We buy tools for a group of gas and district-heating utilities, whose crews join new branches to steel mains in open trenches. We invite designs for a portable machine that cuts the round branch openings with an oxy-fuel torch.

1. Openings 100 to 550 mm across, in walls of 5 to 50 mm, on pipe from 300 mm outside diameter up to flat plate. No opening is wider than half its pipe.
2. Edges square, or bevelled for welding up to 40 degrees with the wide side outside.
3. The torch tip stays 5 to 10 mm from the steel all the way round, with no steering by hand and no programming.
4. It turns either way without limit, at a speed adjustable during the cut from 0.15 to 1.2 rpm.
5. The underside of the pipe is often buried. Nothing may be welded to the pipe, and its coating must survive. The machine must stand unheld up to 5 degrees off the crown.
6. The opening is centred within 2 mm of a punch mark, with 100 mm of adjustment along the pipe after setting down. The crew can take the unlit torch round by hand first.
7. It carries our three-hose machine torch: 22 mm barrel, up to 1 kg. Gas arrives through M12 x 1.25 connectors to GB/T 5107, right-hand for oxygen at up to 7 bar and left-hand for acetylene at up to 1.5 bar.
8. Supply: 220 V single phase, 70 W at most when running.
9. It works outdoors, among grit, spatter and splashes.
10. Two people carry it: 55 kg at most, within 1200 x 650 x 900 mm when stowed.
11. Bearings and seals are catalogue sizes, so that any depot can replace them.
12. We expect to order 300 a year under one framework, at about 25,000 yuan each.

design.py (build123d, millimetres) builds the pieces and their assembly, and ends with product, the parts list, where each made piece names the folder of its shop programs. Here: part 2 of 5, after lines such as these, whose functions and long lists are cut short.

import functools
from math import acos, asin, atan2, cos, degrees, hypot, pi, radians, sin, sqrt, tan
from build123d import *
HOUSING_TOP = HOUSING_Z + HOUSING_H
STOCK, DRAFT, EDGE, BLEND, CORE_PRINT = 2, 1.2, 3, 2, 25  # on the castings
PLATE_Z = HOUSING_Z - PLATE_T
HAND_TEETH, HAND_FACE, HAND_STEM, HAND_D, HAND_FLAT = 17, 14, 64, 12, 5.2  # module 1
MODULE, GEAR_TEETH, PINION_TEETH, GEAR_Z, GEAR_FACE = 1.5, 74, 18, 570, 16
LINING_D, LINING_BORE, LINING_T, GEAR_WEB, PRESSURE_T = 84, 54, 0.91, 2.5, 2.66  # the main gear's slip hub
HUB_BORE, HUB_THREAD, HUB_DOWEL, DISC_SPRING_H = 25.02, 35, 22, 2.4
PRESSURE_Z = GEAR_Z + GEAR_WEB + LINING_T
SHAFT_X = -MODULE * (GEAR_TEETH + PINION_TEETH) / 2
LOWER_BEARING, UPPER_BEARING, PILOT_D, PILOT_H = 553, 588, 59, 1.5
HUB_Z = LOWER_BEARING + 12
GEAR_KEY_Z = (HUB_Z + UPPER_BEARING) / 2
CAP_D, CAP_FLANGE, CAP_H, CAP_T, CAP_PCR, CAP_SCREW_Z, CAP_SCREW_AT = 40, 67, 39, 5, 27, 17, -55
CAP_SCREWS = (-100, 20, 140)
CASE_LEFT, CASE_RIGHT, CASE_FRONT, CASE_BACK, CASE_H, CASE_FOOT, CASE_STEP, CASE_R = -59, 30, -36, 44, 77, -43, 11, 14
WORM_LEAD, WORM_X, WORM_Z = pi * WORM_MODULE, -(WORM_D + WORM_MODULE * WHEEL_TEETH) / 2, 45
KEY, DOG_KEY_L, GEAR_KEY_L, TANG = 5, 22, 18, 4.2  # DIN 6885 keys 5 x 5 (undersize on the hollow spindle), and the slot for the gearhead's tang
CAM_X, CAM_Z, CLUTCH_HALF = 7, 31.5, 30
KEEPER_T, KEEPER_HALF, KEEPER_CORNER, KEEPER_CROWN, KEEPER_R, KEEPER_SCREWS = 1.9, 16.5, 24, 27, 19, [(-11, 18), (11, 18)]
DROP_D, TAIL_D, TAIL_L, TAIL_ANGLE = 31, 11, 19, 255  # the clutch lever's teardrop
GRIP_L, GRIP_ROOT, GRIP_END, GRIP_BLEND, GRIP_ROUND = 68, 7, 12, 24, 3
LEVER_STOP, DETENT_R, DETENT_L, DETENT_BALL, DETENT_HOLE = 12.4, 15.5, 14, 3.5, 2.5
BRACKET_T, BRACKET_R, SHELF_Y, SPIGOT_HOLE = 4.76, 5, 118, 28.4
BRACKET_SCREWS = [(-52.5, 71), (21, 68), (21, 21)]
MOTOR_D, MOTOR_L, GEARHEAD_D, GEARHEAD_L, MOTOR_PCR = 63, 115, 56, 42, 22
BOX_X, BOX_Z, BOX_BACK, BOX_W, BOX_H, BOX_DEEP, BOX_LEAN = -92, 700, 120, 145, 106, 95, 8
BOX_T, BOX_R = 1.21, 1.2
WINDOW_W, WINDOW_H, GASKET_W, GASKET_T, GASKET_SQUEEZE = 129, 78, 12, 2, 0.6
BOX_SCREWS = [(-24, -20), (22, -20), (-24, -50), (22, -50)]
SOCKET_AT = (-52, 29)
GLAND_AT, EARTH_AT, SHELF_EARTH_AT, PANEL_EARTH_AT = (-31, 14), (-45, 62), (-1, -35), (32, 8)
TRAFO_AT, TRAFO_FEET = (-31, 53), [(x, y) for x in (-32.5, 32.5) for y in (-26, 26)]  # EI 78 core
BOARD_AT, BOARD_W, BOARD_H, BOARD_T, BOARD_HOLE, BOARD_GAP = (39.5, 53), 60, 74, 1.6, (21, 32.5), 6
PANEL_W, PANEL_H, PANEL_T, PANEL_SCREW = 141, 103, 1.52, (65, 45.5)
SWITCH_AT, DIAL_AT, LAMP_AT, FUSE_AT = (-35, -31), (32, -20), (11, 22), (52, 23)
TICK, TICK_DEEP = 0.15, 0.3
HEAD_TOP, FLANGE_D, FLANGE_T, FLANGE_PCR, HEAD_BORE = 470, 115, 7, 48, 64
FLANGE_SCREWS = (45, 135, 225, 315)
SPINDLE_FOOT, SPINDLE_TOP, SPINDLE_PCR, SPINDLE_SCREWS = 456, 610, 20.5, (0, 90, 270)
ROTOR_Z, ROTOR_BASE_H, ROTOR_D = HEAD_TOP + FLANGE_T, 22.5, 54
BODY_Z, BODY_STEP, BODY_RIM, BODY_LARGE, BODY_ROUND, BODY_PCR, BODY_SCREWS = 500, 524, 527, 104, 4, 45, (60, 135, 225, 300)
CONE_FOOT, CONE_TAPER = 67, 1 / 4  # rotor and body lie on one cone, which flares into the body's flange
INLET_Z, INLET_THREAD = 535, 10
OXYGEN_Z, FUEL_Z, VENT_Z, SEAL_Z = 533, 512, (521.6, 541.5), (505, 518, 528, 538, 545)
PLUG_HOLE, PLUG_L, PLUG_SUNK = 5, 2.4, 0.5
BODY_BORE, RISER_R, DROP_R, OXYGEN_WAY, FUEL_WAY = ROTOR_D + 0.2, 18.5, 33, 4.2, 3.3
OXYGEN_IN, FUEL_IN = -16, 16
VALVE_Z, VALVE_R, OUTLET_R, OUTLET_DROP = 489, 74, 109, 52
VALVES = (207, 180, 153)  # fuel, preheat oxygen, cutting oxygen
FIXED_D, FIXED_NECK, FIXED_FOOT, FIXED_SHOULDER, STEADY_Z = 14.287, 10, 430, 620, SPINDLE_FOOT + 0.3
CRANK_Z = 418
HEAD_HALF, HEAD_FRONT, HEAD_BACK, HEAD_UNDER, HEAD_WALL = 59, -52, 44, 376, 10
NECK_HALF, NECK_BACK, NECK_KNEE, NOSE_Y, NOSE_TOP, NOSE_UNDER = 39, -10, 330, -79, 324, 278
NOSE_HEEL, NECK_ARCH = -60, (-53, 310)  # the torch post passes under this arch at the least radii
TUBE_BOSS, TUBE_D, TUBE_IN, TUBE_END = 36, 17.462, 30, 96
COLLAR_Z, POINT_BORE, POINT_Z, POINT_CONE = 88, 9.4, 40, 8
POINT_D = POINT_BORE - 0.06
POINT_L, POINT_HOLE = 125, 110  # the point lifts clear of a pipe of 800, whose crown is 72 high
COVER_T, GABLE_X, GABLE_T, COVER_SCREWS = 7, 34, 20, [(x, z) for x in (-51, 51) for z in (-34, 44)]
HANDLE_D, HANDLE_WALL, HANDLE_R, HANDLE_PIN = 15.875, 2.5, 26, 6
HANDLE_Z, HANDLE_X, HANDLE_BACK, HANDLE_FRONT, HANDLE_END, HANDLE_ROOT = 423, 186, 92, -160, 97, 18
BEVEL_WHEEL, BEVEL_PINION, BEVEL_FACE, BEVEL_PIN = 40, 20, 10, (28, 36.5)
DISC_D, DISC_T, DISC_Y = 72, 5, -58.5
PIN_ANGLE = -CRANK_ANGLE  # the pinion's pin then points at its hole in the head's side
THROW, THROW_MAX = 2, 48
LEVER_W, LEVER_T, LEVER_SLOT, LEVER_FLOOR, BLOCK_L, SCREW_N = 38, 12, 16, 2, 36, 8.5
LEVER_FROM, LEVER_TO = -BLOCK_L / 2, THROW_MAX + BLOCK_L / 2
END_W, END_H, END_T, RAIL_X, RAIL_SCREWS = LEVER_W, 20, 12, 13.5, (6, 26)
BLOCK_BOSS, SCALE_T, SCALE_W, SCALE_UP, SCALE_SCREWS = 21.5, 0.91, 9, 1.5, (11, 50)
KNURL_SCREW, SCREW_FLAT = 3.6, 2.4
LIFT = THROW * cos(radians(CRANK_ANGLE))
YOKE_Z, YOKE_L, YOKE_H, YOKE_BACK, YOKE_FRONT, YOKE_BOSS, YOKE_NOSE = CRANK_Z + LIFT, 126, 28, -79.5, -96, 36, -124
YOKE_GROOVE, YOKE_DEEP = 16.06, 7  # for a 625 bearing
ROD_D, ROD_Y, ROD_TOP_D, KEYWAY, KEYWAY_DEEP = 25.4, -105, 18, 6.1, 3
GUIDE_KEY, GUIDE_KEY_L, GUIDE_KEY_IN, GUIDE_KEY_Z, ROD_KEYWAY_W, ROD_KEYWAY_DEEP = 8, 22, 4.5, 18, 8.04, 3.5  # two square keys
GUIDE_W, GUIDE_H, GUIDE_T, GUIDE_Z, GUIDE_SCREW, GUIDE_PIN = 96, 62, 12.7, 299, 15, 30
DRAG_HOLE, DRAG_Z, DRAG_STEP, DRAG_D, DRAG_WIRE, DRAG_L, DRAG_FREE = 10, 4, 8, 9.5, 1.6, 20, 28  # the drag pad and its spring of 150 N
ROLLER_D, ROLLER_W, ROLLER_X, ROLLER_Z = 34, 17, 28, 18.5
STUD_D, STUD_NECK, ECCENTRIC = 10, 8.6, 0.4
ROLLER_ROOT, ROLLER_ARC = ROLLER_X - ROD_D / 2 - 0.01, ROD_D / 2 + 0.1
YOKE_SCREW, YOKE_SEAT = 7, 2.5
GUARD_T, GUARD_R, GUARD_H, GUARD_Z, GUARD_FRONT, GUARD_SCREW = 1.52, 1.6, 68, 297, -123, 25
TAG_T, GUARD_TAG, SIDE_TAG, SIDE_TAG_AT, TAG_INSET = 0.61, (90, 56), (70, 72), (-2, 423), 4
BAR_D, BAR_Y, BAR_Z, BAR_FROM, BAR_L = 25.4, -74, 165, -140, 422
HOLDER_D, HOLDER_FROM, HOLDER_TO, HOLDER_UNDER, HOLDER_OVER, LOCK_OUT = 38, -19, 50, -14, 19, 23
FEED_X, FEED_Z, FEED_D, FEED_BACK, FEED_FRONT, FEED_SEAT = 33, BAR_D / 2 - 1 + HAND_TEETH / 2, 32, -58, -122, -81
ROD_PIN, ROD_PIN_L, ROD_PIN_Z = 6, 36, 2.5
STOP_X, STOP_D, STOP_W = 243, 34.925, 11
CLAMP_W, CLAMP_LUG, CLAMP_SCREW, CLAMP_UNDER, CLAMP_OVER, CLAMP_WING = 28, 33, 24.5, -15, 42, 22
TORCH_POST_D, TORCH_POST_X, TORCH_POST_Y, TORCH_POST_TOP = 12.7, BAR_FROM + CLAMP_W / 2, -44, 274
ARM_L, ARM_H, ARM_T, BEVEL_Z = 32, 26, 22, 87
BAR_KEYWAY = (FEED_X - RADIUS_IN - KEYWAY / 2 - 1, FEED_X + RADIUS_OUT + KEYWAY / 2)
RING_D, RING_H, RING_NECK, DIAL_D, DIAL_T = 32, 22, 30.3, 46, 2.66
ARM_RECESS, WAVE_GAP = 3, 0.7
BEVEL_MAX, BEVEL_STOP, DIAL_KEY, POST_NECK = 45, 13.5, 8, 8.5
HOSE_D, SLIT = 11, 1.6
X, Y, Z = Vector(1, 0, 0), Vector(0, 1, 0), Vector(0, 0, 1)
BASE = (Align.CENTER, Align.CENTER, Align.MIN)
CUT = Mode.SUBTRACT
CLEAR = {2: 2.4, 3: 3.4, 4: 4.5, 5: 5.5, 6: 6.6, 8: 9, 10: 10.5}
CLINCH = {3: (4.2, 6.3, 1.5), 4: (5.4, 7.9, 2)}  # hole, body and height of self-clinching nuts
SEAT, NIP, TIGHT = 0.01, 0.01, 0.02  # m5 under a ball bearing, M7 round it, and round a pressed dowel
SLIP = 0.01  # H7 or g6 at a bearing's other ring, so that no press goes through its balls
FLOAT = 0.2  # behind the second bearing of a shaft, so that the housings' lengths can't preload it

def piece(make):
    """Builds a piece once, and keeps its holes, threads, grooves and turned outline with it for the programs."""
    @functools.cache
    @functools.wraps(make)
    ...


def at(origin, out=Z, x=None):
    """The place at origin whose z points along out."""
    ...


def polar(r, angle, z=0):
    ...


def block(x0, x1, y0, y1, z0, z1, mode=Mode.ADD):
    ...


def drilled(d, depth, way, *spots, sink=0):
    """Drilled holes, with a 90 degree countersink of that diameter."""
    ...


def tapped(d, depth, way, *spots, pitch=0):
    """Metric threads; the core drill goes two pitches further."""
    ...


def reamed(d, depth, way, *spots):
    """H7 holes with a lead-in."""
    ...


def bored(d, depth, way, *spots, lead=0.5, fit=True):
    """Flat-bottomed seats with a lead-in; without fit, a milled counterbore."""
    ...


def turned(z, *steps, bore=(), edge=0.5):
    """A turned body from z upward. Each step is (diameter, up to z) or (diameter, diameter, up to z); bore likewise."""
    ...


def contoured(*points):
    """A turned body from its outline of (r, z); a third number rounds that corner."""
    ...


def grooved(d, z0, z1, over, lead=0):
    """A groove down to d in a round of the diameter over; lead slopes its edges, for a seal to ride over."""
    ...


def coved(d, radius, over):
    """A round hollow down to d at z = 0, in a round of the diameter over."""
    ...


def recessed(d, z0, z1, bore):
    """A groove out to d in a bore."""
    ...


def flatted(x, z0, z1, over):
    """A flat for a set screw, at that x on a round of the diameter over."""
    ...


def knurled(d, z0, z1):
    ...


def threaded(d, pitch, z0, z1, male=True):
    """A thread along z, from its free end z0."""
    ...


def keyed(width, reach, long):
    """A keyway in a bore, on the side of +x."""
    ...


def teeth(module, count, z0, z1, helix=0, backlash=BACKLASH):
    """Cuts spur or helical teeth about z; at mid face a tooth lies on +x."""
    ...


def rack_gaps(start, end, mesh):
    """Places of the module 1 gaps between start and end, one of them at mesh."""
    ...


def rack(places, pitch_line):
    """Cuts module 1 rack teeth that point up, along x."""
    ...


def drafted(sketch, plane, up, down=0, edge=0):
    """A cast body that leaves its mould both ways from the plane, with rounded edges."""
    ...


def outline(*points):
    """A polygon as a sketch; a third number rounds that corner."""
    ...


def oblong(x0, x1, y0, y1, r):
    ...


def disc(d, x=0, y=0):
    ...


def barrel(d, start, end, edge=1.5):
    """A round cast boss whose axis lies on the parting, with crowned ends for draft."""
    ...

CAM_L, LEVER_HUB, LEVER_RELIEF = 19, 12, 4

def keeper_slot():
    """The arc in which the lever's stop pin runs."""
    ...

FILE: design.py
@piece
def make_keeper():
    """Holds the cam in; the lever's detent drops into a hole at each end of its swing."""
    heel, slot = -sqrt(KEEPER_R ** 2 - KEEPER_HALF ** 2), keeper_slot()
    with BuildPart() as keeper:
        with BuildSketch() as plan:
            with BuildLine():
                top = ThreePointArc((KEEPER_HALF, KEEPER_CORNER), (0, KEEPER_CROWN), (-KEEPER_HALF, KEEPER_CORNER))
                foot = ThreePointArc((-KEEPER_HALF, heel), (0, -KEEPER_R), (KEEPER_HALF, heel))
                Line(top @ 1, foot @ 0)
                Line(foot @ 1, top @ 0)
            make_face()
            fillet(plan.vertices(), 2)
        extrude(amount=KEEPER_T)
        extrude(slot, amount=KEEPER_T, dir=Z, mode=CUT)
        Cylinder(5.3, 3 * KEEPER_T, mode=CUT)
        drilled(CLEAR[3] + 0.4, KEEPER_T + 1, -Z, *[(x, y, KEEPER_T) for x, y in KEEPER_SCREWS], sink=6.8)
        drilled(DETENT_HOLE, KEEPER_T + 1, -Z, *[polar(DETENT_R, TAIL_ANGLE + s * CLUTCH_HALF, KEEPER_T) for s in (-1, 1)])
    return keeper.part


def lever_plan():
    """A teardrop that flows into the grip, which points along y."""
    flare = degrees(acos((DROP_D - TAIL_D) / 2 / TAIL_L))
    with BuildSketch() as plan:
        with BuildLine():
            hub = CenterArc((0, 0), DROP_D / 2, TAIL_ANGLE + flare, 360 - 2 * flare)
            tail = CenterArc(polar(TAIL_L, TAIL_ANGLE), TAIL_D / 2, TAIL_ANGLE - flare, 2 * flare)
            Line(hub @ 1, tail @ 0)
            Line(tail @ 1, hub @ 0)
        make_face()
        Polygon((-GRIP_ROOT / 2, 0), (GRIP_ROOT / 2, 0), (GRIP_END / 2, GRIP_L), (-GRIP_END / 2, GRIP_L), align=None)
        fillet(plan.vertices().filter_by_position(Axis.Y, DROP_D / 4, DROP_D), GRIP_BLEND)
        fillet(plan.vertices().group_by(Axis.Y)[-1], GRIP_ROUND + 1.5)
    return plan.sketch


@piece
def make_clutch_lever():
    """Its face is rounded all round; the detent sits in its tail."""
    plan = lever_plan()
    with BuildPart() as lever:
        extrude(plan, amount=LEVER_HUB, dir=Z)
        fillet(lever.faces().sort_by(Axis.Z)[-1].edges(), GRIP_ROUND)
        block(-DROP_D, DROP_D, KEEPER_CORNER, GRIP_L, 0, LEVER_RELIEF, CUT)
        bored(10, LEVER_HUB - 3, Z, (0, 0, 0), lead=0.3)
        reamed(4 - TIGHT, 7, Z, (0, LEVER_STOP, 0))
        tapped(4, DROP_D / 2 - 3, X, (-DROP_D / 2, 0, 5))
        tapped(6, LEVER_HUB + 2, Z, polar(DETENT_R, TAIL_ANGLE))
    return lever.part


SHELF_Z = BOX_Z - HOUSING_TOP
SHELF_RIGHT = 9


def shelf_holes():
    return [(BOX_X - SHAFT_X + x, BOX_BACK + y) for x, y in [*BOX_SCREWS, SHELF_EARTH_AT]]


def bracket_face():
    """The upright leg, up to its bend."""
    top = SHELF_Z - BRACKET_T - BRACKET_R
    return outline((CASE_LEFT, CASE_STEP + 1, CASE_R), (CASE_RIGHT - 1, CASE_STEP + 1, 3), (CASE_RIGHT - 1, CASE_H - 1, 3), (SHELF_RIGHT, CASE_H - 1), (SHELF_RIGHT, top), (CASE_LEFT, top))


def bend(centre, r, t, start, sweep):
    """The section of a bend, as a sketch."""
    ends = [[Vector(centre) + polar(radius, start + sweep * k / 2) for k in range(3)] for radius in (r, r + t)]
    with BuildSketch() as section:
        with BuildLine():
            for arc in ends:
                ThreePointArc(*arc)
            for k in (0, 2):
                Line(ends[0][k], ends[1][k])
        make_face()
    return section.sketch


MOTOR_SCREWS = (0, 90, 180, 270)


@piece
def make_motor_bracket():
    """Carries the motor behind the reducer case, and the control box over it. Same origin as the case."""
    knee, back = (CASE_BACK + BRACKET_T + BRACKET_R, SHELF_Z - BRACKET_T - BRACKET_R), CASE_BACK + BRACKET_T
    face, corner = bracket_face(), bend(knee, BRACKET_R, BRACKET_T, 90, 90)
    with BuildPart() as bracket:
        extrude(Plane.XZ.offset(-back) * face, amount=BRACKET_T, dir=-Y)
        extrude(Plane.YZ.offset(CASE_LEFT) * corner, amount=SHELF_RIGHT - CASE_LEFT, dir=X)
        block(CASE_LEFT, SHELF_RIGHT, knee[0], SHELF_Y, SHELF_Z - BRACKET_T, SHELF_Z)
        with Locations(at((WORM_X, CASE_BACK, WORM_Z), Y)):
            Cylinder(SPIGOT_HOLE / 2, BRACKET_T, align=BASE, mode=CUT)
        drilled(CLEAR[4], BRACKET_T + 1, Y, *[(WORM_X + polar(MOTOR_PCR, a).X, CASE_BACK, WORM_Z + polar(MOTOR_PCR, a).Y) for a in MOTOR_SCREWS], sink=9.1)
        drilled(CLEAR[5], BRACKET_T + 1, Y, *[(x, CASE_BACK, z) for x, z in BRACKET_SCREWS])
        drilled(CLEAR[4], BRACKET_T + 1, -Z, *[(x, y, SHELF_Z) for x, y in shelf_holes()])
    return bracket.part


@piece
def make_main_gear():
    """Its web is gripped between the linings of the slip hub."""
    with BuildPart() as gear:
        turned(0, (MODULE * (GEAR_TEETH + 2), GEAR_FACE), bore=[(LINING_BORE, GEAR_WEB), (LINING_D + 2, GEAR_FACE)])
        teeth(MODULE, GEAR_TEETH, 0, GEAR_FACE)
    return gear.part


@piece
def make_gear_hub():
    """Keyed to the spindle, between its bearings; z from the lower one's top."""
    z = lambda height: height - HUB_Z
    pilot, high = z(PRESSURE_Z) - 0.2, z(UPPER_BEARING)
    with BuildPart() as hub:
        turned(0, (31.8, 0.5), (LINING_D, z(GEAR_Z) - LINING_T), (LINING_BORE - 0.06, pilot), (HUB_THREAD, high - 0.5), (31.8, high), bore=[(HUB_BORE, high)], edge=0.4)
        threaded(HUB_THREAD, 1.5, high - 0.5, pilot + PRESSURE_T + 0.7)
        keyed(KEY, 14.7, high)
        reamed(4 - TIGHT, pilot, -Z, (0, -HUB_DOWEL, pilot), (0, HUB_DOWEL, pilot))
    return hub.part


@piece
def make_slip_lining():
    with BuildPart() as lining:
        with BuildSketch():
            Circle(LINING_D / 2)
            Circle(LINING_BORE / 2 + 0.2, mode=CUT)
        extrude(amount=LINING_T)
    return lining.part


@piece
def make_pressure_plate():
    """Two dowels turn it with the hub."""
    with BuildPart() as plate:
        with BuildSketch():
            Circle(LINING_D / 2)
            Circle(HUB_THREAD / 2 + 0.3, mode=CUT)
        extrude(amount=PRESSURE_T)
        drilled(4.2, PRESSURE_T + 1, -Z, (0, -HUB_DOWEL, PRESSURE_T), (0, HUB_DOWEL, PRESSURE_T))
    return plate.part


@piece
def make_phasing_cap():
    """Holds the fixed shaft; with its side screw and top nut slack, the crank is set to the pipe's crown."""
    with BuildPart() as cap:
        turned(-2, (41.95, 0), (CAP_FLANGE, CAP_T), (CAP_D, CAP_H), bore=[(39, 1), (16, FIXED_SHOULDER - HOUSING_TOP), (FIXED_NECK + 0.05, CAP_H)], edge=0.8)
        drilled(CLEAR[4], CAP_T + 0.1, -Z, *[polar(CAP_PCR, a, CAP_T) for a in CAP_SCREWS])
        tapped(6, (CAP_D - FIXED_NECK) / 2 + 3, -polar(1, CAP_SCREW_AT), polar(CAP_D / 2, CAP_SCREW_AT, CAP_SCREW_Z))
    return cap.part


# ================================================================ control box
BOX_OUT = BOX_R + BOX_T
BOX_SHORT = BOX_DEEP - BOX_H * tan(radians(BOX_LEAN))
FACE = at((0, -(BOX_DEEP + BOX_SHORT) / 2, BOX_H / 2), (0, -cos(radians(BOX_LEAN)), sin(radians(BOX_LEAN))), X)


def behind_front(z):
    """y of the leaning front's inside at that height."""
    return -BOX_DEEP + z * tan(radians(BOX_LEAN)) + BOX_T / cos(radians(BOX_LEAN))


def on_face(y, z):
    """A point of the box's side, as its height on the front and its distance before it."""
    return tuple((FACE.inverse() * Pos(0, y, z)).position)[1:]


def panel_screws():
    return [(sx * PANEL_SCREW[0], sy * PANEL_SCREW[1]) for sx in (-1, 1) for sy in (-1, 1)]


def board_holes():
    return [(sx * BOARD_HOLE[0], sy * BOARD_HOLE[1]) for sx in (-1, 1) for sy in (-1, 1)]


def back_holes():
    """(x, z, diameter) in the box's back."""
    return ([(TRAFO_AT[0] + x, TRAFO_AT[1] + y, CLEAR[4]) for x, y in TRAFO_FEET] + [(*GLAND_AT, 12.2)]
            + [(BOARD_AT[0] + x, BOARD_AT[1] + y, 4.2) for x, y in board_holes()])


def floor_holes():
    """(x, y, diameter)."""
    return [(x, y, CLINCH[4][0]) for x, y in BOX_SCREWS] + [(*SHELF_EARTH_AT, 16)]


def side_holes():
    """(height, depth, diameter) in the right side."""
    return [(*on_face(*SOCKET_AT), 19.2), (*on_face(*EARTH_AT), CLEAR[4])]


def box_leaf(z):
    """Floor or roof in plan; its upper face, at that height, meets the front."""
    half, front = BOX_W / 2 - BOX_T, behind_front(z)
    return outline((-half, -BOX_OUT), (-half, front, BOX_R + 0.1), (half, front, BOX_R + 0.1), (half, -BOX_OUT))


@piece
def make_control_box():
    """Floor, back and roof, folded from one blank; the front and its sides are welded to it all round."""
    half, floor, roof = BOX_W / 2 - BOX_T, box_leaf(BOX_T), box_leaf(BOX_H)
    corners = [bend((-BOX_OUT, BOX_OUT), BOX_R, BOX_T, 270, 90), bend((-BOX_OUT, BOX_H - BOX_OUT), BOX_R, BOX_T, 0, 90)]
    with BuildPart() as box:
        block(-half, half, -BOX_T, 0, BOX_OUT, BOX_H - BOX_OUT)
        for section in corners:
            extrude(Plane.YZ * section, amount=half, both=True)
        extrude(floor, amount=BOX_T, dir=Z)
        extrude(Pos(0, 0, BOX_H) * roof, amount=BOX_T, dir=-Z)
        for place, d in [(at((x, 0, z), Y), d) for x, z, d in back_holes()] + [(Pos(x, y), d) for x, y, d in floor_holes()]:
            with Locations(place):
                Cylinder(d / 2, 3 * BOX_T, mode=CUT)
    return box.part


FRONT_H, FRONT_UP = BOX_H / cos(radians(BOX_LEAN)), BOX_OUT * tan(radians(BOX_LEAN))


def box_side():
    """From the front's bend back to the box's rounded corners."""
    return outline((FRONT_UP - FRONT_H / 2, -BOX_OUT), (*on_face(0, 0), BOX_OUT), (*on_face(0, BOX_H), BOX_OUT), (FRONT_UP + FRONT_H / 2, -BOX_OUT))


def windowed(width, height, up, screw):
    """A frame round the window behind the panel, which is notched for the switch."""
    with BuildSketch() as frame:
        with Locations((0, up)):
            Rectangle(width, height)
        RectangleRounded(WINDOW_W, WINDOW_H, 4, mode=CUT)
        for spot, d in [(SWITCH_AT, 27), *[(spot, screw) for spot in panel_screws()]]:
            with Locations(spot):
                Circle(d / 2, mode=CUT)
    return frame.sketch


def front_frame():
    return windowed(BOX_W - 2 * BOX_OUT, FRONT_H, FRONT_UP, CLINCH[3][0])


@piece
def make_box_front():
    """The front and both sides, folded from one blank; z points out of its face."""
    half, frame, side = BOX_W / 2 - BOX_OUT, front_frame(), box_side()
    corners = [bend((half, -BOX_OUT), BOX_R, BOX_T, 0, 90), bend((-half, -BOX_OUT), BOX_R, BOX_T, 90, 90)]
    with BuildPart() as front:
        extrude(frame, amount=BOX_T, dir=-Z)
        for section in corners:
            extrude(Plane.XZ.offset(-FRONT_UP) * section, amount=FRONT_H / 2, both=True)
        for x in (-BOX_W / 2, BOX_W / 2 - BOX_T):
            extrude(Plane.YZ.offset(x) * side, amount=BOX_T, dir=X)
        for y, z, d in side_holes():
            with Locations(at((BOX_W / 2, y, z), X)):
                Cylinder(d / 2, 3 * BOX_T, mode=CUT)
    return front.part


@functools.cache
def make_panel_gasket():
    """Foam strip under the window, pierced for two panel screws and notched for the switch; turned half round, it also serves above."""
    with BuildPart() as gasket:
        with BuildSketch():
            with Locations((0, -PANEL_SCREW[1])):
                Rectangle(BOX_W - 2 * BOX_OUT, GASKET_W)
            for spot, d in [(SWITCH_AT, 27), *[((s * PANEL_SCREW[0], -PANEL_SCREW[1]), CLEAR[3]) for s in (-1, 1)]]:
                with Locations(spot):
                    Circle(d / 2, mode=CUT)
        extrude(amount=GASKET_T)
    return gasket.part


@functools.cache
def make_side_gasket():
    """The same strip, halved lengthwise."""
    with BuildPart() as gasket:
        Box(GASKET_W / 2, 2 * PANEL_SCREW[1] - GASKET_W, GASKET_T, align=BASE)
    return gasket.part


def dial_ticks():
    """Speed 0 to 10."""
    return [tuple(tuple(Vector(DIAL_AT) + polar(r, 240 - 30 * k))[:2] for r in (14, 19 if k % 2 else 22)) for k in range(11)]


def engraved(ticks, top):
    for start, end in ticks:
        a, b = Vector(*start, top), Vector(*end, top)
        with Locations(at((a + b) / 2, Z, b - a)):
            Box((b - a).length, TICK, 2 * TICK_DEEP, mode=CUT)


@piece
def make_panel():
    with BuildPart() as panel:
        with BuildSketch():
            RectangleRounded(PANEL_W, PANEL_H, 2)
            for spot, d in [(SWITCH_AT, 9.6), (DIAL_AT, 9.6), (LAMP_AT, 7.2), (FUSE_AT, 12.2), (PANEL_EARTH_AT, 4)] + [(p, CLEAR[3]) for p in panel_screws()]:
                with Locations(spot):
                    Circle(d / 2, mode=CUT)
        extrude(amount=PANEL_T)
        engraved(dial_ticks(), PANEL_T)
    return panel.part


# Keyed plugs of the speed board, JST VH: transformer, switch, lamp, potentiometer
BOARD_PADS = {"J1": (-24, 22), "J2": (-24, -14), "J3": (-24, 4), "J4": (25, -12)}
PAD_PITCH = 7.92


def board_pad(name, k):
    x, y = BOARD_PADS[name]
    return x, y - PAD_PITCH * k


@piece
def make_speed_board():
    with BuildPart() as board:
        with BuildSketch():
            Rectangle(BOARD_W, BOARD_H)
            with Locations(*board_holes()):
                Circle(1.6, mode=CUT)
        extrude(amount=BOARD_T)
    return board.part


# ================================================================ spindle and gas distributor
@piece
def make_spindle():
    """z from its lower end. Its bearings slide on, and its nut clamps them, so that it comes apart for new gas seals."""
    z = lambda height: height - SPINDLE_FOOT
    nut = z(UPPER_BEARING + 12)
    with BuildPart() as spindle:
        turned(0, (52, z(HEAD_TOP)), (25 - SLIP, z(SPINDLE_TOP)), bore=[(28 + SLIP, 8 + 2 * z(STEADY_Z)), (22, 10), (15, z(SPINDLE_TOP))])  # 6001, floating over the screws' washers
        grooved(22.8, nut - 3, nut, 25)
        threaded(25, 1.5, z(SPINDLE_TOP), nut)
        with BuildSketch(Plane.YZ.offset(9.5)):
            with Locations((0, z(GEAR_KEY_Z))):
                SlotOverall(GEAR_KEY_L, KEY, rotation=90)
        extrude(amount=5, mode=CUT)
        drilled(CLEAR[5], z(HEAD_TOP) + 0.5, Z, *[polar(SPINDLE_PCR, a) for a in SPINDLE_SCREWS])
    return spindle.part


@piece
def make_head_flange():
    with BuildPart() as flange:
        turned(-3, (HEAD_BORE - 0.05, 0), (FLANGE_D, FLANGE_T), bore=[(53, 0), (25.05, FLANGE_T)])
        drilled(CLEAR[6], FLANGE_T + 0.5, -Z, *[polar(FLANGE_PCR, a, FLANGE_T) for a in FLANGE_SCREWS])
        drilled(CLEAR[5], FLANGE_T + 0.5, -Z, *[polar(SPINDLE_PCR, a, FLANGE_T) for a in SPINDLE_SCREWS])
    return flange.part


SEAL_ROOT, SEAL_W = 58.3, 3.3  # O-ring 54 x 2.5
STUB_D, STUB_FROM, STUB_END, STUB_SEAT = 10, 28, 7, 7.5


def on_cone(height):
    """The distributor's radius at that height."""
    return (CONE_FOOT + CONE_TAPER * (height - ROTOR_Z)) / 2


@piece
def make_distributor_rotor():
    """Turns with the head; a riser leads from each gas's gallery down to each valve. The seals meet only its lead-in and the galleries' sloped edges."""
    z = lambda height: height - ROTOR_Z
    top, brim, mouth = z(PLATE_Z) - 0.5, 2 * on_cone(ROTOR_Z + ROTOR_BASE_H - 1), on_cone(VALVE_Z + STUB_D / 2)
    with BuildPart() as rotor:
        turned(0, (CONE_FOOT, brim, ROTOR_BASE_H - 1), (brim, ROTOR_BASE_H), (ROTOR_D, top - 1.8), (ROTOR_D, ROTOR_D - 1.4, top), (31.5, z(LOWER_BEARING)),
               bore=[(25.05, z(LOWER_BEARING))], edge=0.8)
        for height in (OXYGEN_Z, FUEL_Z):
            grooved(48, z(height) - 2.2, z(height) + 2.2, ROTOR_D, lead=1)
        for angle, height in zip(VALVES, (FUEL_Z, OXYGEN_Z, OXYGEN_Z)):
            inward = -polar(1, angle)
            drilled(PLUG_HOLE, z(height) + 1, Z, polar(RISER_R, angle))
            drilled(4, ROTOR_D / 2 - RISER_R, inward, polar(ROTOR_D / 2, angle, z(height)))
            drilled(4, mouth - RISER_R, inward, polar(mouth, angle, z(VALVE_Z)))
            drilled(STUB_D + 0.1, mouth - STUB_FROM, inward, polar(mouth, angle, z(VALVE_Z)))
        tapped(5, 13, Z, *[polar(SPINDLE_PCR, a) for a in SPINDLE_SCREWS])
    return rotor.part


@piece
def make_distributor_body():
    """Stands still under the bottom plate, and holds the seals between its ports. Oxygen enters its gallery straight; fuel drops to the lower one.
    One telltale parts the gases; a second, under a guard seal, parts the oxygen from the greased gear room."""
    z = lambda height: height - BODY_Z
    top, bore, rim, pilot, mouth = z(PLATE_Z), BODY_BORE / 2, BODY_LARGE / 2, PILOT_D / 2 - 0.02, on_cone(FUEL_Z) + PLUG_SUNK
    with BuildPart() as body:
        contoured((bore + 1, 0), (on_cone(BODY_Z), 0, 0.5), (on_cone(BODY_STEP), z(BODY_STEP), BODY_ROUND), (rim, z(BODY_RIM), BODY_ROUND), (rim, top - 0.5), (rim - 0.5, top),
                  (pilot, top), (pilot, top + PILOT_H - 0.4), (pilot - 0.4, top + PILOT_H), (bore + 0.7, top + PILOT_H), (bore, top + PILOT_H - 0.7), (bore, 1))
        for height in SEAL_Z:
            recessed(SEAL_ROOT, z(height) - SEAL_W / 2, z(height) + SEAL_W / 2, BODY_BORE)
        for angle, way, reach, height in ((OXYGEN_IN, OXYGEN_WAY, bore - 1, OXYGEN_Z), (FUEL_IN, FUEL_WAY, DROP_R, INLET_Z)):
            drilled(way, rim - reach, -polar(1, angle), polar(rim, angle, z(height)))
            tapped(INLET_THREAD, 10, -polar(1, angle), polar(rim, angle, z(INLET_Z)), pitch=1)
        for spot, way, depth, seat in ((polar(DROP_R, FUEL_IN, top), -Z, PLATE_Z - FUEL_Z, PLUG_SUNK),
                                       (polar(mouth, FUEL_IN, z(FUEL_Z)), -polar(1, FUEL_IN), mouth - bore, 2 * PLUG_SUNK)):
            drilled(FUEL_WAY, depth + 1, way, spot)
            drilled(PLUG_HOLE, seat + PLUG_L, way, spot)
        vent = on_cone(BODY_STEP)
        drilled(4, rim - vent, -Y, (0, rim, z(VENT_Z[1])))
        drilled(2, vent - bore + 1, -Y, *[(0, vent, z(height)) for height in VENT_Z])
        tapped(5, 12, -Z, *[polar(BODY_PCR, a, top) for a in BODY_SCREWS])
    return body.part


@piece
def make_gas_plug():
    """Brazed into the mouth of a drilling."""
    with BuildPart() as plug:
        turned(0, (PLUG_HOLE - 0.08, PLUG_L), edge=0.3)
    return plug.part


@piece
def make_valve_stub():
    """Brazed into the rotor; the valve's nipple seats in the cone at its outer end."""
    long = VALVE_R + STUB_END - STUB_FROM
    with BuildPart() as stub:
        turned(0, (STUB_D, long), edge=0.6)
        drilled(4, long / 2 + 1, -Z, (0, 0, long), sink=STUB_SEAT)
        drilled(4.5, long / 2, Z, (0, 0, 0))
        threaded(STUB_D, 1, long, long - STUB_END - 2)
    return stub.part


@piece
def make_fixed_shaft():
    """Carries the standing bevel wheel. z from its lower end."""
    z = lambda height: height - FIXED_FOOT
    nut = z(HOUSING_TOP + CAP_H)
    with BuildPart() as shaft:
        turned(0, (11.98, z(STEADY_Z)), (12 + SEAT, z(STEADY_Z + 8)), (FIXED_D, z(FIXED_SHOULDER)), (FIXED_NECK, nut + 7))
        threaded(FIXED_NECK, 1.5, nut + 7, nut - 1)
        drilled(4, 13, -X, (6, 0, z(CRANK_Z + BEVEL_PIN[0])))
    return shaft.part


# ================================================================ head
def high(z):
    """A height in the head case, whose origin lies on the crank's axis."""
    return z - CRANK_Z


def head_room(back):
    """The gear room, out to that y at the open back."""
    shape = oblong(-HEAD_HALF + 7, HEAD_HALF - 7, high(HEAD_UNDER) + 7, high(HEAD_TOP) - HEAD_WALL, 16)
    room = Solid.extrude(Plane.XZ.offset(-back) * shape.face(), Y * (HEAD_FRONT + HEAD_WALL + STOCK - back))
    return room.fillet(BLEND, room.faces().sort_by(Axis.Y)[0].edges())


@functools.cache
def head_casting(cored=True):
    """Parted down its middle; the gear room is cored."""
    top, under = high(HEAD_TOP), high(HEAD_UNDER)
    case = oblong(HEAD_FRONT - 0.5, HEAD_BACK + STOCK + 1, under, top + STOCK + 1, 5)
    neck = outline((HEAD_FRONT, under + 6), (HEAD_FRONT, high(NECK_KNEE), 6), (NOSE_Y - STOCK, high(NOSE_TOP), 3), (NOSE_Y - STOCK, high(NOSE_UNDER), 3),
                   (NOSE_HEEL, high(NOSE_UNDER), 4), (NECK_ARCH[0], high(NECK_ARCH[1]), 8), (NECK_BACK, high(NECK_KNEE), 14), (NECK_BACK, under + 6))
    bodies = drafted(case, Plane.YZ, HEAD_HALF, HEAD_HALF, EDGE) + drafted(neck, Plane.YZ, NECK_HALF, NECK_HALF, 2)
    bodies.append(barrel(TUBE_BOSS, (0, 0, high(NOSE_UNDER) - STOCK), (0, 0, under + 4)))
    with BuildPart() as casting:
        add(bodies)
        fillet(new_edges(*bodies, combined=casting.part), BLEND)
        if cored:
            add(head_room(HEAD_BACK + 10), mode=CUT)
    return casting.part


def side_tag_screws():
    return [(sy * (SIDE_TAG[0] / 2 - TAG_INSET), sz * (SIDE_TAG[1] / 2 - TAG_INSET)) for sy in (-1, 1) for sz in (-1, 1)]


@piece
def make_head_case():
    casting, wall = head_casting(), HEAD_FRONT + HEAD_WALL
    with BuildPart() as case:
        add(casting)
        block(-70, 70, NOSE_Y, HEAD_BACK, -200, high(HEAD_TOP), Mode.INTERSECT)
        block(-25, 25, -25, 25, -200, high(NOSE_UNDER), CUT)
        bored(HEAD_BORE, HEAD_WALL + 1, -Z, (0, 0, high(HEAD_TOP)))
        bored(28 + SLIP, 7 + STOCK, -Y, (0, wall + STOCK, 0))  # 6902
        drilled(22, HEAD_WALL + STOCK + 2, -Y, (0, wall + STOCK, 0))
        tapped(6, HEAD_WALL + 2.5, -Z, *[polar(FLANGE_PCR, a, high(HEAD_TOP)) for a in FLANGE_SCREWS])
        tapped(5, 12, -Y, *[(x, HEAD_BACK, z) for x, z in COVER_SCREWS])
        reamed(4 - TIGHT, 7, -Y, *[(x, HEAD_BACK, z) for x, z in COVER_DOWELS])
        tapped(6, 15, Y, *[(s * GUIDE_SCREW, NOSE_Y, high(GUIDE_Z)) for s in (-1, 1)])
        reamed(6 + TIGHT, 9, Y, *[(s * GUIDE_PIN, NOSE_Y, high(GUIDE_Z)) for s in (-1, 1)])
        bored(DRAG_HOLE, DRAG_L - DRAG_Z, Y, (0, NOSE_Y, high(GUIDE_Z)), fit=False)
        tapped(6, 10, X, (-HEAD_HALF, -BEVEL_PIN[1], 0))  # lets a punch at the pinion's pin
        reamed(17.5, TUBE_IN, Z, (0, 0, high(NOSE_UNDER)))
        tapped(6, TUBE_BOSS / 2 - 6, -Y, (0, TUBE_BOSS / 2, high(NOSE_UNDER) + TUBE_IN / 2))
        tapped(2, 4.2, -X, *[(HEAD_HALF, SIDE_TAG_AT[0] + y, high(SIDE_TAG_AT[1]) + z) for y, z in side_tag_screws()])
    return case.part


COVER_DOWELS = [(-26, 47), (26, 47)]
BACK_BEARING = HEAD_BACK + 1


@functools.cache
def cover_casting():
    """Parted at its joint face; two gables carry the handles. y from the joint."""
    top, under, reach = high(HEAD_TOP), high(HEAD_UNDER), HANDLE_BACK - HEAD_BACK
    plate = drafted(oblong(-HEAD_HALF, HEAD_HALF, under, top, 4), Plane.XZ.offset(STOCK), 0, COVER_T + STOCK, 2)
    boss = drafted(disc(38), Plane.XZ.offset(-COVER_T), 0, 9, 2)
    gable = outline((COVER_T - 1, under + 6), (reach + 27, high(HANDLE_Z), 15), (COVER_T - 1, top - 5))
    lean = (reach + 15) * tan(radians(DRAFT))
    plans = [outline((x - GABLE_T / 2 - lean, 0), (x + GABLE_T / 2 + lean, 0), (x + GABLE_T / 2, reach + 15), (x - GABLE_T / 2, reach + 15)) for x in (-GABLE_X, GABLE_X)]
    with BuildPart() as gables:
        for plan in plans:
            extrude(plan, amount=top, both=True)
        extrude(Plane.YZ * gable, amount=HEAD_HALF, both=True, mode=Mode.INTERSECT)
    with BuildPart() as casting:
        add(plate + boss)
        add(gables.part)
        fillet(casting.faces().filter_by(Plane.XZ).sort_by(Axis.Y)[1].inner_wires().edges(), 1.5)
    return casting.part

@piece
def make_back_cover():
    casting, reach, seat = cover_casting(), HANDLE_BACK - HEAD_BACK, BACK_BEARING + 8 + FLOAT - HEAD_BACK
    with BuildPart() as cover:
        add(casting)
        block(-70, 70, -10, 0, -70, 70, CUT)
        bored(26 + SLIP, seat, Y, (0, 0, 0))  # 6000
        bored(20, 1.5, Y, (0, seat, 0), fit=False)
        drilled(CLEAR[5], COVER_T + 0.5, Y, *[(x, 0, z) for x, z in COVER_SCREWS])
        reamed(4 + TIGHT, 4, Y, *[(x, 0, z) for x, z in COVER_DOWELS])
        for s in (-1, 1):
            drilled(16, GABLE_T + 3, X * -s, (s * (GABLE_X + GABLE_T / 2 + 1), reach, high(HANDLE_Z)))
            tapped(6, 11, -Y, (s * GABLE_X, reach + 15, high(HANDLE_Z)))
            drilled(HANDLE_PIN, 42, -Z, (s * GABLE_X, reach, high(HANDLE_Z) + 21))
    return cover.part


@piece
def make_handle():
    """Starts in the gable, along x; a cross pin takes its twist, and a set screw its play."""
    reach, deep = HANDLE_X - HANDLE_ROOT, HANDLE_BACK - HANDLE_FRONT
    with BuildPart() as handle:
        with BuildLine() as path:
            FilletPolyline((0, 0), (reach, 0), (reach, -deep), (HANDLE_END - HANDLE_ROOT, -deep), radius=HANDLE_R)
        with BuildSketch(Plane.YZ):
            Circle(HANDLE_D / 2)
            Circle(HANDLE_D / 2 - HANDLE_WALL, mode=CUT)
        sweep(path=path.wire())
        drilled(HANDLE_PIN, HANDLE_D + 1, -Z, (GABLE_X - HANDLE_ROOT, 0, HANDLE_D / 2))
    return handle.part


def rail_screws():
    return [(s * RAIL_X, y) for s in (-1, 1) for y in RAIL_SCREWS]


@piece
def make_crankshaft():
    """z points out of the head, from the disc's face."""
    z = lambda y: DISC_Y - y
    wall = HEAD_FRONT + HEAD_WALL
    with BuildPart() as shaft:
        turned(z(BACK_BEARING + 8), (10 + SEAT, z(BACK_BEARING)), (11.98, z(wall)), (15 + SEAT, z(wall - 7)), (17.5, -DISC_T), (DISC_D, 0))
        drilled(CLEAR[4], DISC_T + 1, Z, *[(x, y, -DISC_T) for x, y in rail_screws()], sink=9.1)
        drilled(4, 13, -polar(1, PIN_ANGLE), polar(6, PIN_ANGLE, z(-BEVEL_PIN[1])))
    return shaft.part


@piece
def make_stroke_lever():
    """y along the lever, from the crank's axis."""
    with BuildPart() as lever:
        block(-LEVER_W / 2, LEVER_W / 2, LEVER_FROM, LEVER_TO, 0, LEVER_T)
        block(-LEVER_SLOT / 2, LEVER_SLOT / 2, LEVER_FROM, LEVER_TO, LEVER_FLOOR, LEVER_T, CUT)
        tapped(4, 8, Z, *[(x, y, 0) for x, y in rail_screws()])
        for y, way in ((LEVER_FROM, Y), (LEVER_TO, -Y)):
            tapped(4, 9, way, *[(s * RAIL_X, y, LEVER_T / 2) for s in (-1, 1)])
        tapped(2, 4.5, X, *[(-LEVER_W / 2, y, LEVER_T / 2) for y in SCALE_SCREWS])
    return lever.part


@piece
def make_end_plate():
    """Lies flat; y is the height over the disc."""
    plan = outline((-END_W / 2, 0), (END_W / 2, 0), (END_W / 2, END_H - 3), (END_W / 2 - 3, END_H), (3 - END_W / 2, END_H), (-END_W / 2, END_H - 3))
    with BuildPart() as plate:
        extrude(plan, amount=END_T, dir=Z)
        reamed(6, END_T + 0.5, -Z, (0, SCREW_N, END_T))
        drilled(CLEAR[4], END_T + 0.5, -Z, *[(s * RAIL_X, LEVER_T / 2, END_T) for s in (-1, 1)], sink=9.1)
    return plate.part


@piece
def make_stroke_screw():
    """z from the knob's end plate toward the far one."""
    long = LEVER_TO - LEVER_FROM
    with BuildPart() as screw:
        turned(-END_T - 14, (5.96, 0.05), (8, long - 0.05), (5.96, long + END_T))
        threaded(8, 1.25, long - 0.05, 0.05)
        flatted(SCREW_FLAT, -END_T - KNURL_SCREW - 3.5, -END_T - KNURL_SCREW + 3, 6)
    return screw.part


@piece
def make_stroke_knob():
    with BuildPart() as knob:
        turned(0, (14, 7), (19, 22), edge=0.8)
        knurled(19, 8.5, 21)
        reamed(6, 15, Z, (0, 0, 0))
        tapped(3, 5.5, -X, (7, 0, KNURL_SCREW))
    return knob.part


@piece
def make_stroke_block():
    """The screw's nut, with the crank pin in its middle; z from the disc's face."""
    with BuildPart() as slider:
        block(-LEVER_W / 2, LEVER_W / 2, -BLOCK_L / 2, BLOCK_L / 2, LEVER_T + 0.05, END_H)
        block(0.04 - LEVER_SLOT / 2, LEVER_SLOT / 2 - 0.04, -BLOCK_L / 2, BLOCK_L / 2, LEVER_FLOOR + 0.2, END_H)
        with Locations((0, 0, END_H)):
            Cylinder(4, BLOCK_BOSS - END_H, align=BASE)
        tapped(8, BLOCK_L + 2.5, Y, (0, -BLOCK_L / 2, SCREW_N))
        reamed(5 - TIGHT, 5.2, -Z, (0, 0, BLOCK_BOSS))
    return slider.part


def scale_ticks():
    """One for each 5 mm of stroke, read at the block's outer edge."""
    return [((y, 0.6 - SCALE_W / 2), (y, (2.2 if k % 2 else 3) - SCALE_W / 2)) for k in range(20) for y in [BLOCK_L / 2 + 2.5 * k]]


@piece
def make_stroke_scale():
    with BuildPart() as strip:
        with BuildSketch():
            with Locations(((LEVER_TO + 8) / 2, 0)):
                RectangleRounded(LEVER_TO + 2, SCALE_W, 2.5)
            with Locations(*[(y, SCALE_UP) for y in SCALE_SCREWS]):
                Circle(CLEAR[2] / 2, mode=CUT)
        extrude(amount=SCALE_T)
        engraved(scale_ticks(), SCALE_T)
    return strip.part


@piece
def make_yoke():
    """The crank's roller runs in the groove in its back. Origin on the rod's axis."""
    back, front, nose = YOKE_BACK - ROD_Y, YOKE_FRONT - ROD_Y, YOKE_NOSE - ROD_Y
    half = [(YOKE_L / 2, back), (YOKE_L / 2, front), (YOKE_BOSS / 2, front, 6), (YOKE_BOSS / 2, nose + 6), (YOKE_BOSS / 2 - 6, nose)]
    plan = outline(*half, *[(-p[0], *p[1:]) for p in half[::-1]])
    with BuildPart() as yoke:
        extrude(plan, amount=YOKE_H / 2, both=True)
        block(-YOKE_L, YOKE_L, back - YOKE_DEEP, back, -YOKE_GROOVE / 2, YOKE_GROOVE / 2, CUT)
        reamed(ROD_TOP_D, YOKE_H + 0.5, -Z, (0, 0, YOKE_H / 2))
        tapped(6, -nose - 6, Y, (0, nose, -YOKE_SCREW), (0, nose, YOKE_SCREW))
    return yoke.part


ROD_FOOT = BAR_Z + HOLDER_UNDER
ROD_L = YOKE_Z + YOKE_H / 2 - ROD_FOOT
ROD_KEYWAY = (GUIDE_Z - ROD_FOOT - THROW_MAX + LIFT - GUIDE_KEY_Z - GUIDE_KEY_L / 2 - 2, ROD_L - YOKE_H + 6)


@piece
def make_slide_rod():
    """The keyway in its back keeps it from turning. It hangs on the yoke's dog-point screws, and the cross holder hangs on its pin."""
    with BuildPart() as rod:
        turned(0, (ROD_D, ROD_L - YOKE_H), (ROD_TOP_D - 0.02, ROD_L), edge=1)
        with BuildSketch(Plane.XZ.offset(ROD_KEYWAY_DEEP - ROD_D / 2)):
            with Locations((0, sum(ROD_KEYWAY) / 2)):
                SlotOverall(ROD_KEYWAY[1] - ROD_KEYWAY[0], ROD_KEYWAY_W, rotation=90)
        extrude(amount=-5, mode=CUT)
        drilled(9, 3, -Z, (0, 0, ROD_L))
        drilled(4.1, YOKE_SEAT, Y, *[(0, -ROD_TOP_D / 2, ROD_L - YOKE_H / 2 + s * YOKE_SCREW) for s in (-1, 1)])
        drilled(ROD_PIN, ROD_D + 1, X, (-ROD_D / 2, 0, ROD_PIN_Z - HOLDER_UNDER))
    return rod.part


def roller_places():
    return [(sx * ROLLER_X, sz * ROLLER_Z) for sx in (-1, 1) for sz in (-1, 1)]


@piece
def make_guide_plate():
    """z points forward, from the head's nose."""
    with BuildPart() as plate:
        with BuildSketch():
            RectangleRounded(GUIDE_W, GUIDE_H, 2)
        extrude(amount=GUIDE_T)
        reamed(STUD_D, GUIDE_T + 0.5, -Z, *[(x, y + ECCENTRIC, GUIDE_T) for x, y in roller_places()])
        with BuildSketch(Plane.XY.offset(GUIDE_T)):
            with Locations((0, -GUIDE_KEY_Z), (0, GUIDE_KEY_Z)):
                SlotOverall(GUIDE_KEY_L, GUIDE_KEY, rotation=90)
        extrude(amount=-GUIDE_KEY_IN, mode=CUT)
        reamed(6 - TIGHT, GUIDE_T + 0.5, -Z, (-GUIDE_PIN, 0, GUIDE_T), (GUIDE_PIN, 0, GUIDE_T))
        drilled(CLEAR[6], GUIDE_T + 0.5, -Z, (-GUIDE_SCREW, 0, GUIDE_T), (GUIDE_SCREW, 0, GUIDE_T), sink=13.6)
        reamed(GUIDE_KEY, GUIDE_T + 0.5, -Z, (0, 0, GUIDE_T))
        bored(DRAG_HOLE, DRAG_STEP + 1, Z, (0, 0, 0), fit=False)
        for s in (-1, 1):
            tapped(4, 8, X * -s, *[(s * GUIDE_W / 2, y, GUIDE_T / 2) for y in (-GUARD_SCREW, GUARD_SCREW)])
            tapped(4, GUIDE_W / 2 - ROLLER_X - 3, X * -s, *[(s * GUIDE_W / 2, y + ECCENTRIC, GUIDE_T / 2) for y in (-ROLLER_Z, ROLLER_Z)])
    return plate.part


ROLLER_OFF = NOSE_Y - GUIDE_T - ROD_Y  # from the guide plate's face
STUD_FOOT, STUD_END, STUD_SLOT = 1 - GUIDE_T, ROLLER_OFF + 8, 1.7


@piece
def make_drag_pad():
    """Its shoulder keeps it in the guide plate."""
    with BuildPart() as pad:
        turned(0, (DRAG_HOLE - 0.3, DRAG_STEP - DRAG_Z), (GUIDE_KEY - 0.15, NOSE_Y - ROD_Y - ROD_D / 2 + ROD_KEYWAY_DEEP - DRAG_Z), edge=0.6)
    return pad.part


@piece
def make_drag_spring():
    with BuildPart() as spring:
        Cylinder(DRAG_D / 2, DRAG_L, align=BASE)
        Cylinder(DRAG_D / 2 - DRAG_WIRE, DRAG_L, align=BASE, mode=CUT)
    return spring.part


@piece
def make_roller():
    """Its waist is hollowed to the rod, so that they touch along a line."""
    with BuildPart() as roller:
        turned(-ROLLER_W / 2, (ROLLER_D, ROLLER_W / 2), bore=[(26 - NIP, 4), (22, ROLLER_W / 2)], edge=0.4)  # 6000
        coved(2 * ROLLER_ROOT, ROLLER_ARC, ROLLER_D)
        recessed(27.2, -5.3, -4, 26)  # DIN 472
    return roller.part


@piece
def make_roller_stud():
    """Its shank is off centre: turned by its slot, it sets the roller against the rod. A set screw in the neck locks it."""
    with BuildPart() as stud:
        turned(0, (14, ROLLER_OFF - 4), (10 + SEAT / 2, STUD_END), edge=0.4)
        grooved(9.6, ROLLER_OFF + 4, ROLLER_OFF + 5.1, 10)  # DIN 471
        Cylinder(7, 1, align=BASE)
        with Locations((0, ECCENTRIC, 0)):
            turned(STUD_FOOT, (STUD_D - 0.03, 0), (STUD_D - 0.03, 1), edge=0.4)
            grooved(STUD_NECK, -GUIDE_T / 2 - 2.1, -GUIDE_T / 2 + 2.1, STUD_D)
        block(-STUD_SLOT / 2, STUD_SLOT / 2, -6, 6, STUD_END - STUD_SLOT, STUD_END, CUT)
    return stud.part


@piece
def make_guide_cover():
    """z points forward, from the head's nose."""
    out, front, half = GUARD_R + GUARD_T, NOSE_Y - GUARD_FRONT, GUIDE_W / 2 + GUARD_T
    corners = [bend((half - out, front - out), GUARD_R, GUARD_T, 0, 90), bend((out - half, front - out), GUARD_R, GUARD_T, 90, 90)]
    with BuildPart() as cover:
        block(out - half, half - out, -GUARD_H / 2, GUARD_H / 2, front - GUARD_T, front)
        for section in corners:
            extrude(Plane.XZ * section, amount=GUARD_H / 2, both=True)
        for s in (-1, 1):
            block(s * half, s * GUIDE_W / 2, -GUARD_H / 2, GUARD_H / 2, 0, front - out)
        with Locations(*[at((0, GUIDE_Z - GUARD_Z + s * GUARD_SCREW, GUIDE_T / 2), X) for s in (-1, 1)]):
            Cylinder(CLEAR[4] / 2, 3 * half, mode=CUT)
    return cover.part


@piece
def make_rating_plate():
    with BuildPart() as plate:
        with BuildSketch():
            RectangleRounded(*GUARD_TAG, 2)
        extrude(amount=TAG_T)
    return plate.part


@piece
def make_table_plate():
    """Bears the table of strokes."""
    with BuildPart() as plate:
        with BuildSketch():
            RectangleRounded(*SIDE_TAG, 2)
            with Locations(*side_tag_screws()):
                Circle(CLEAR[2] / 2, mode=CUT)
        extrude(amount=TAG_T)
    return plate.part


TUBE_L = NOSE_UNDER + TUBE_IN - TUBE_END


@piece
def make_centre_tube():
    with BuildPart() as tube:
        turned(0, (15.98, 14), (TUBE_D, TUBE_L))
        knurled(15.98, 1, 9)
        drilled(9.8, POINT_HOLE, Z, (0, 0, 0))
    return tube.part


@piece
def make_centre_collar():
    """Guides the point; its screw holds it at any height."""
    step = TUBE_END - COLLAR_Z
    with BuildPart() as collar:
        turned(0, (22, step + 14), bore=[(POINT_BORE, step), (15.95, step + 14)], edge=0.6)
        tapped(4, 8, -Y, (0, 11, step / 2))
    return collar.part


@piece
def make_centre_point():
    with BuildPart() as point:
        turned(0, (0.6, POINT_D, POINT_CONE), (POINT_D, POINT_L))
    return point.part


# ================================================================ radius arm and torch
def crowned(section, plan, under, over):
    """A cast body with that plan on the parting, drafted, and topped by that section."""
    with BuildPart() as body:
        add(drafted(plan, Plane.XY, over, under))
        add(section, mode=Mode.INTERSECT)
    return body.part


@functools.cache
def holder_casting():
    """Parted through the bar's axis, which is the origin's height; x and y as in the head."""
    rod = drafted(disc(HOLDER_D, 0, ROD_Y), Plane.XY, HOLDER_OVER + STOCK / 2, -HOLDER_UNDER, 1.5)
    web = drafted(oblong(-HOLDER_D / 2 + 2, FEED_X, ROD_Y - 4, BAR_Y, 4), Plane.XY, HOLDER_OVER - 4, -HOLDER_UNDER - 2, 1.5)
    web += drafted(oblong(0, FEED_X, ROD_Y - 13, ROD_Y + 13, 4), Plane.XY, HOLDER_OVER - 1, 7, 1.5)
    lock = [barrel(15, (FEED_X, BAR_Y, 0), (FEED_X, BAR_Y + LOCK_OUT, 0))]
    lean = FEED_Z * tan(radians(DRAFT))
    with BuildSketch(Plane.XZ.offset(-FEED_BACK - 3)) as arch:
        with BuildLine():
            crown = CenterArc((FEED_X, FEED_Z), FEED_D / 2, DRAFT, 180 - 2 * DRAFT)
            Polyline(crown @ 1, (FEED_X - FEED_D / 2 - lean, 0), (FEED_X - FEED_D / 2 + 6, -8), (FEED_X + FEED_D / 2 - 6, -8), (FEED_X + FEED_D / 2 + lean, 0), crown @ 0)
        make_face()
    section = Solid.extrude(arch.sketch.face(), Y * (FEED_FRONT - FEED_BACK - 9))
    feed = crowned(section, oblong(FEED_X - FEED_D, FEED_X + FEED_D, FEED_FRONT - STOCK, FEED_BACK + 0.5, 3), 10, FEED_Z + FEED_D)
    with BuildPart() as casting:
        add(barrel(HOLDER_D, (HOLDER_FROM - 1.5, BAR_Y, 0), (HOLDER_TO + 1.5, BAR_Y, 0), 1))
        add(rod + web + lock + [feed])
    return casting.part


@piece
def make_cross_holder():
    casting = holder_casting()
    with BuildPart() as holder:
        add(casting)
        block(HOLDER_FROM, HOLDER_TO, -140, -40, -40, 50, Mode.INTERSECT)
        block(FEED_X - FEED_D / 2 - 1, 60, -140, FEED_FRONT, -40, 50, CUT)
        bored(BAR_D + 0.08, HOLDER_TO - HOLDER_FROM + 0.5, -X, (HOLDER_TO, BAR_Y, 0))
        bored(ROD_D + 0.03, HOLDER_OVER + 1.5 - HOLDER_UNDER, -Z, (0, ROD_Y, HOLDER_OVER + 1))
        bored(20, FEED_BACK + 1 - FEED_SEAT, -Y, (FEED_X, FEED_BACK + 1, FEED_Z), fit=False)
        reamed(HAND_D, FEED_SEAT - FEED_FRONT + 1, Y, (FEED_X, FEED_FRONT, FEED_Z))
        tapped(5, 9, Y, *[(0, ROD_Y - HOLDER_D / 2, z) for z in ROD_SCREWS])
        tapped(6, 14, -Y, (FEED_X, BAR_Y + LOCK_OUT + 0.4, 0))
        drilled(ROD_PIN, ROD_PIN_L + 1, X, (HOLDER_FROM, ROD_Y, ROD_PIN_Z))
        drilled(4, HOLDER_TO - HOLDER_FROM - ROD_PIN_L, -X, (HOLDER_TO, ROD_Y, ROD_PIN_Z))  # to punch the pin out
    return holder.part


ROD_SCREWS = (-7, 12)


def bar_gaps():
    return rack_gaps(BAR_KEYWAY[0] - 5 - BAR_FROM, BAR_KEYWAY[1] + 5 - BAR_FROM, FEED_X - BAR_FROM)


@piece
def make_radius_bar():
    """Along x, with its rack on top and a keyway in its back, whose far end meets the lock screw."""
    with BuildPart() as bar:
        with BuildSketch(Plane.YZ):
            Circle(BAR_D / 2)
        extrude(amount=BAR_L)
        rack(bar_gaps(), BAR_D / 2 - 1)
        with BuildSketch(Plane.XZ.offset(KEYWAY_DEEP - BAR_D / 2)):
            with Locations((sum(BAR_KEYWAY) / 2 - BAR_FROM, 0)):
                SlotOverall(BAR_KEYWAY[1] - BAR_KEYWAY[0], KEYWAY)
        extrude(amount=-5, mode=CUT)
    return bar.part


@piece
def make_stop_collar():
    """Slid up to the cross holder, it keeps a radius for the next cut."""
    with BuildPart() as collar:
        turned(0, (STOP_D, STOP_W), bore=[(BAR_D + 0.08, STOP_W)])
        tapped(4, 7, -X, (STOP_D / 2, 0, STOP_W / 2))
    return collar.part


POST_OFF = TORCH_POST_Y - BAR_Y


@functools.cache
def clamp_casting():
    """Parted square to the bar, through the post's axis."""
    with BuildSketch() as side:
        Circle(HOLDER_D / 2)
        with Locations((-CLAMP_LUG / 2, 0)):
            RectangleRounded(CLAMP_LUG, 22, 4)
        with Locations((POST_OFF / 2, 2)):
            Rectangle(POST_OFF, 26)
        fillet(side.vertices().filter_by(lambda v: abs(hypot(v.X, v.Y) - HOLDER_D / 2) < 0.01 and abs(v.Y) > 1), 4)
    ring = drafted(side.sketch, Plane.YZ, CLAMP_W / 2 + 1.5, CLAMP_W / 2 + 1.5)
    with BuildPart() as casting:
        add(ring)
        add(barrel(CLAMP_W - 1, (0, POST_OFF, CLAMP_UNDER - 1), (0, POST_OFF, CLAMP_OVER)))
    return casting.part


@piece
def make_post_clamp():
    casting = clamp_casting()
    with BuildPart() as clamp:
        add(casting)
        block(-CLAMP_W / 2, CLAMP_W / 2, -50, 50, -50, 50, Mode.INTERSECT)
        bored(BAR_D + 0.03, CLAMP_W + 0.5, -X, (CLAMP_W / 2, 0, 0))
        block(-20, 20, -50, 0, -SLIT / 2, SLIT / 2, CUT)
        drilled(CLEAR[5], 10.2, Z, (0, -CLAMP_SCREW, -11))
        tapped(5, 12, Z, (0, -CLAMP_SCREW, SLIT / 2))
        reamed(TORCH_POST_D + 0.1, CLAMP_OVER - CLAMP_UNDER + 3, -Z, (0, POST_OFF, CLAMP_OVER + 0.6))
        tapped(6, 10, -X, (CLAMP_W / 2, POST_OFF, CLAMP_WING))
    return clamp.part


POST_FROM = BEVEL_Z - ARM_H / 2


@piece
def make_torch_post():
    with BuildPart() as post:
        turned(0, (9.97, ARM_H), (TORCH_POST_D, TORCH_POST_TOP - POST_FROM))
        grooved(POST_NECK, ARM_H / 2 - 2.6, ARM_H / 2 + 2.6, 10)  # for the arm's set screw
        drilled(3, TORCH_POST_D + 1, Y, (0, -TORCH_POST_D / 2, TORCH_POST_TOP - POST_FROM - 5))
    return post.part


@piece
def make_swivel_arm():
    """Origin on the post's axis; the swivel pin lies along y."""
    with BuildPart() as arm:
        with BuildSketch(Plane.XZ):
            with Locations((-ARM_L, 0)):
                Circle(ARM_H / 2)
            with Locations((-ARM_L / 2, 0)):
                Rectangle(ARM_L, ARM_H)
        extrude(amount=ARM_T / 2, both=True)
        Cylinder(ARM_T / 2, ARM_H)
        reamed(10, ARM_H + 0.5, -Z, (0, 0, ARM_H / 2))
        reamed(12, ARM_T + 0.5, Y, (-ARM_L, -ARM_T / 2, 0))
        bored(16.4, ARM_RECESS, Y, (-ARM_L, -ARM_T / 2, 0), fit=False)
        tapped(5, 9.5, X, (-ARM_L - ARM_H / 2, 0, 0))
        tapped(5, ARM_T / 2 - 3, -X, (ARM_T / 2, 0, 0))
        reamed(4 - TIGHT, 8, -Y, (BEVEL_STOP - ARM_L, ARM_T / 2, 0))
        for s in (-1, 1):
            drilled(1.5, 0.3, Z * -s, (-ARM_L, ARM_T / 2 - 2, s * ARM_H / 2))  # the dial's index
    return arm.part


PIN_FACE = -(TORCH_POST_Y + ARM_T / 2)  # the arm's back, from the torch's axis
PIN_END = PIN_FACE + ARM_T - ARM_RECESS + WAVE_GAP


@piece
def make_swivel_pin():
    """z from the torch's middle plane toward the arm; the wing screw bears in the groove, and a wave washer on its end holds the torch while that is slack."""
    with BuildPart() as pin:
        turned(RING_NECK - 11, (10.03, RING_NECK + DIAL_T), (11.96, PIN_END - WAVE_GAP - 0.5), (8, PIN_END))
        knurled(10.03, RING_NECK - 10, RING_NECK - 3)
        grooved(10, PIN_FACE + ARM_T / 2 - 2.6, PIN_FACE + ARM_T / 2 + 2.6, 12)
        tapped(5, 8, -Z, (0, 0, PIN_END))
    return pin.part


def bevel_ticks():
    """Each 5 degrees to 45 either way."""
    return [tuple(tuple(polar(r, 90 + 5 * k))[:2] for r in (DIAL_D / 2 - 0.8, DIAL_D / 2 - (4 if k % 3 else 6.5))) for k in range(-9, 10)]


@piece
def make_bevel_dial():
    """The ends of a slot stop the torch at 45 degrees, whichever way the arm points."""
    with BuildPart() as dial:
        with BuildSketch():
            Circle(DIAL_D / 2)
            Circle(5.1, mode=CUT)
            for middle in (0, 180):
                SlotArc(Edge.make_three_point_arc(*[polar(BEVEL_STOP, middle + s * (BEVEL_MAX - 0.8)) for s in (-1, 0, 1)]), 4.4, mode=CUT)
        extrude(amount=DIAL_T)
        drilled(3.1, DIAL_T + 1, -Z, (0, -DIAL_KEY, DIAL_T), (0, DIAL_KEY, DIAL_T))
        engraved(bevel_ticks(), DIAL_T)
    return dial.part


RING_LUG, RING_SCREW, LUG_W = 27, 20.5, 16
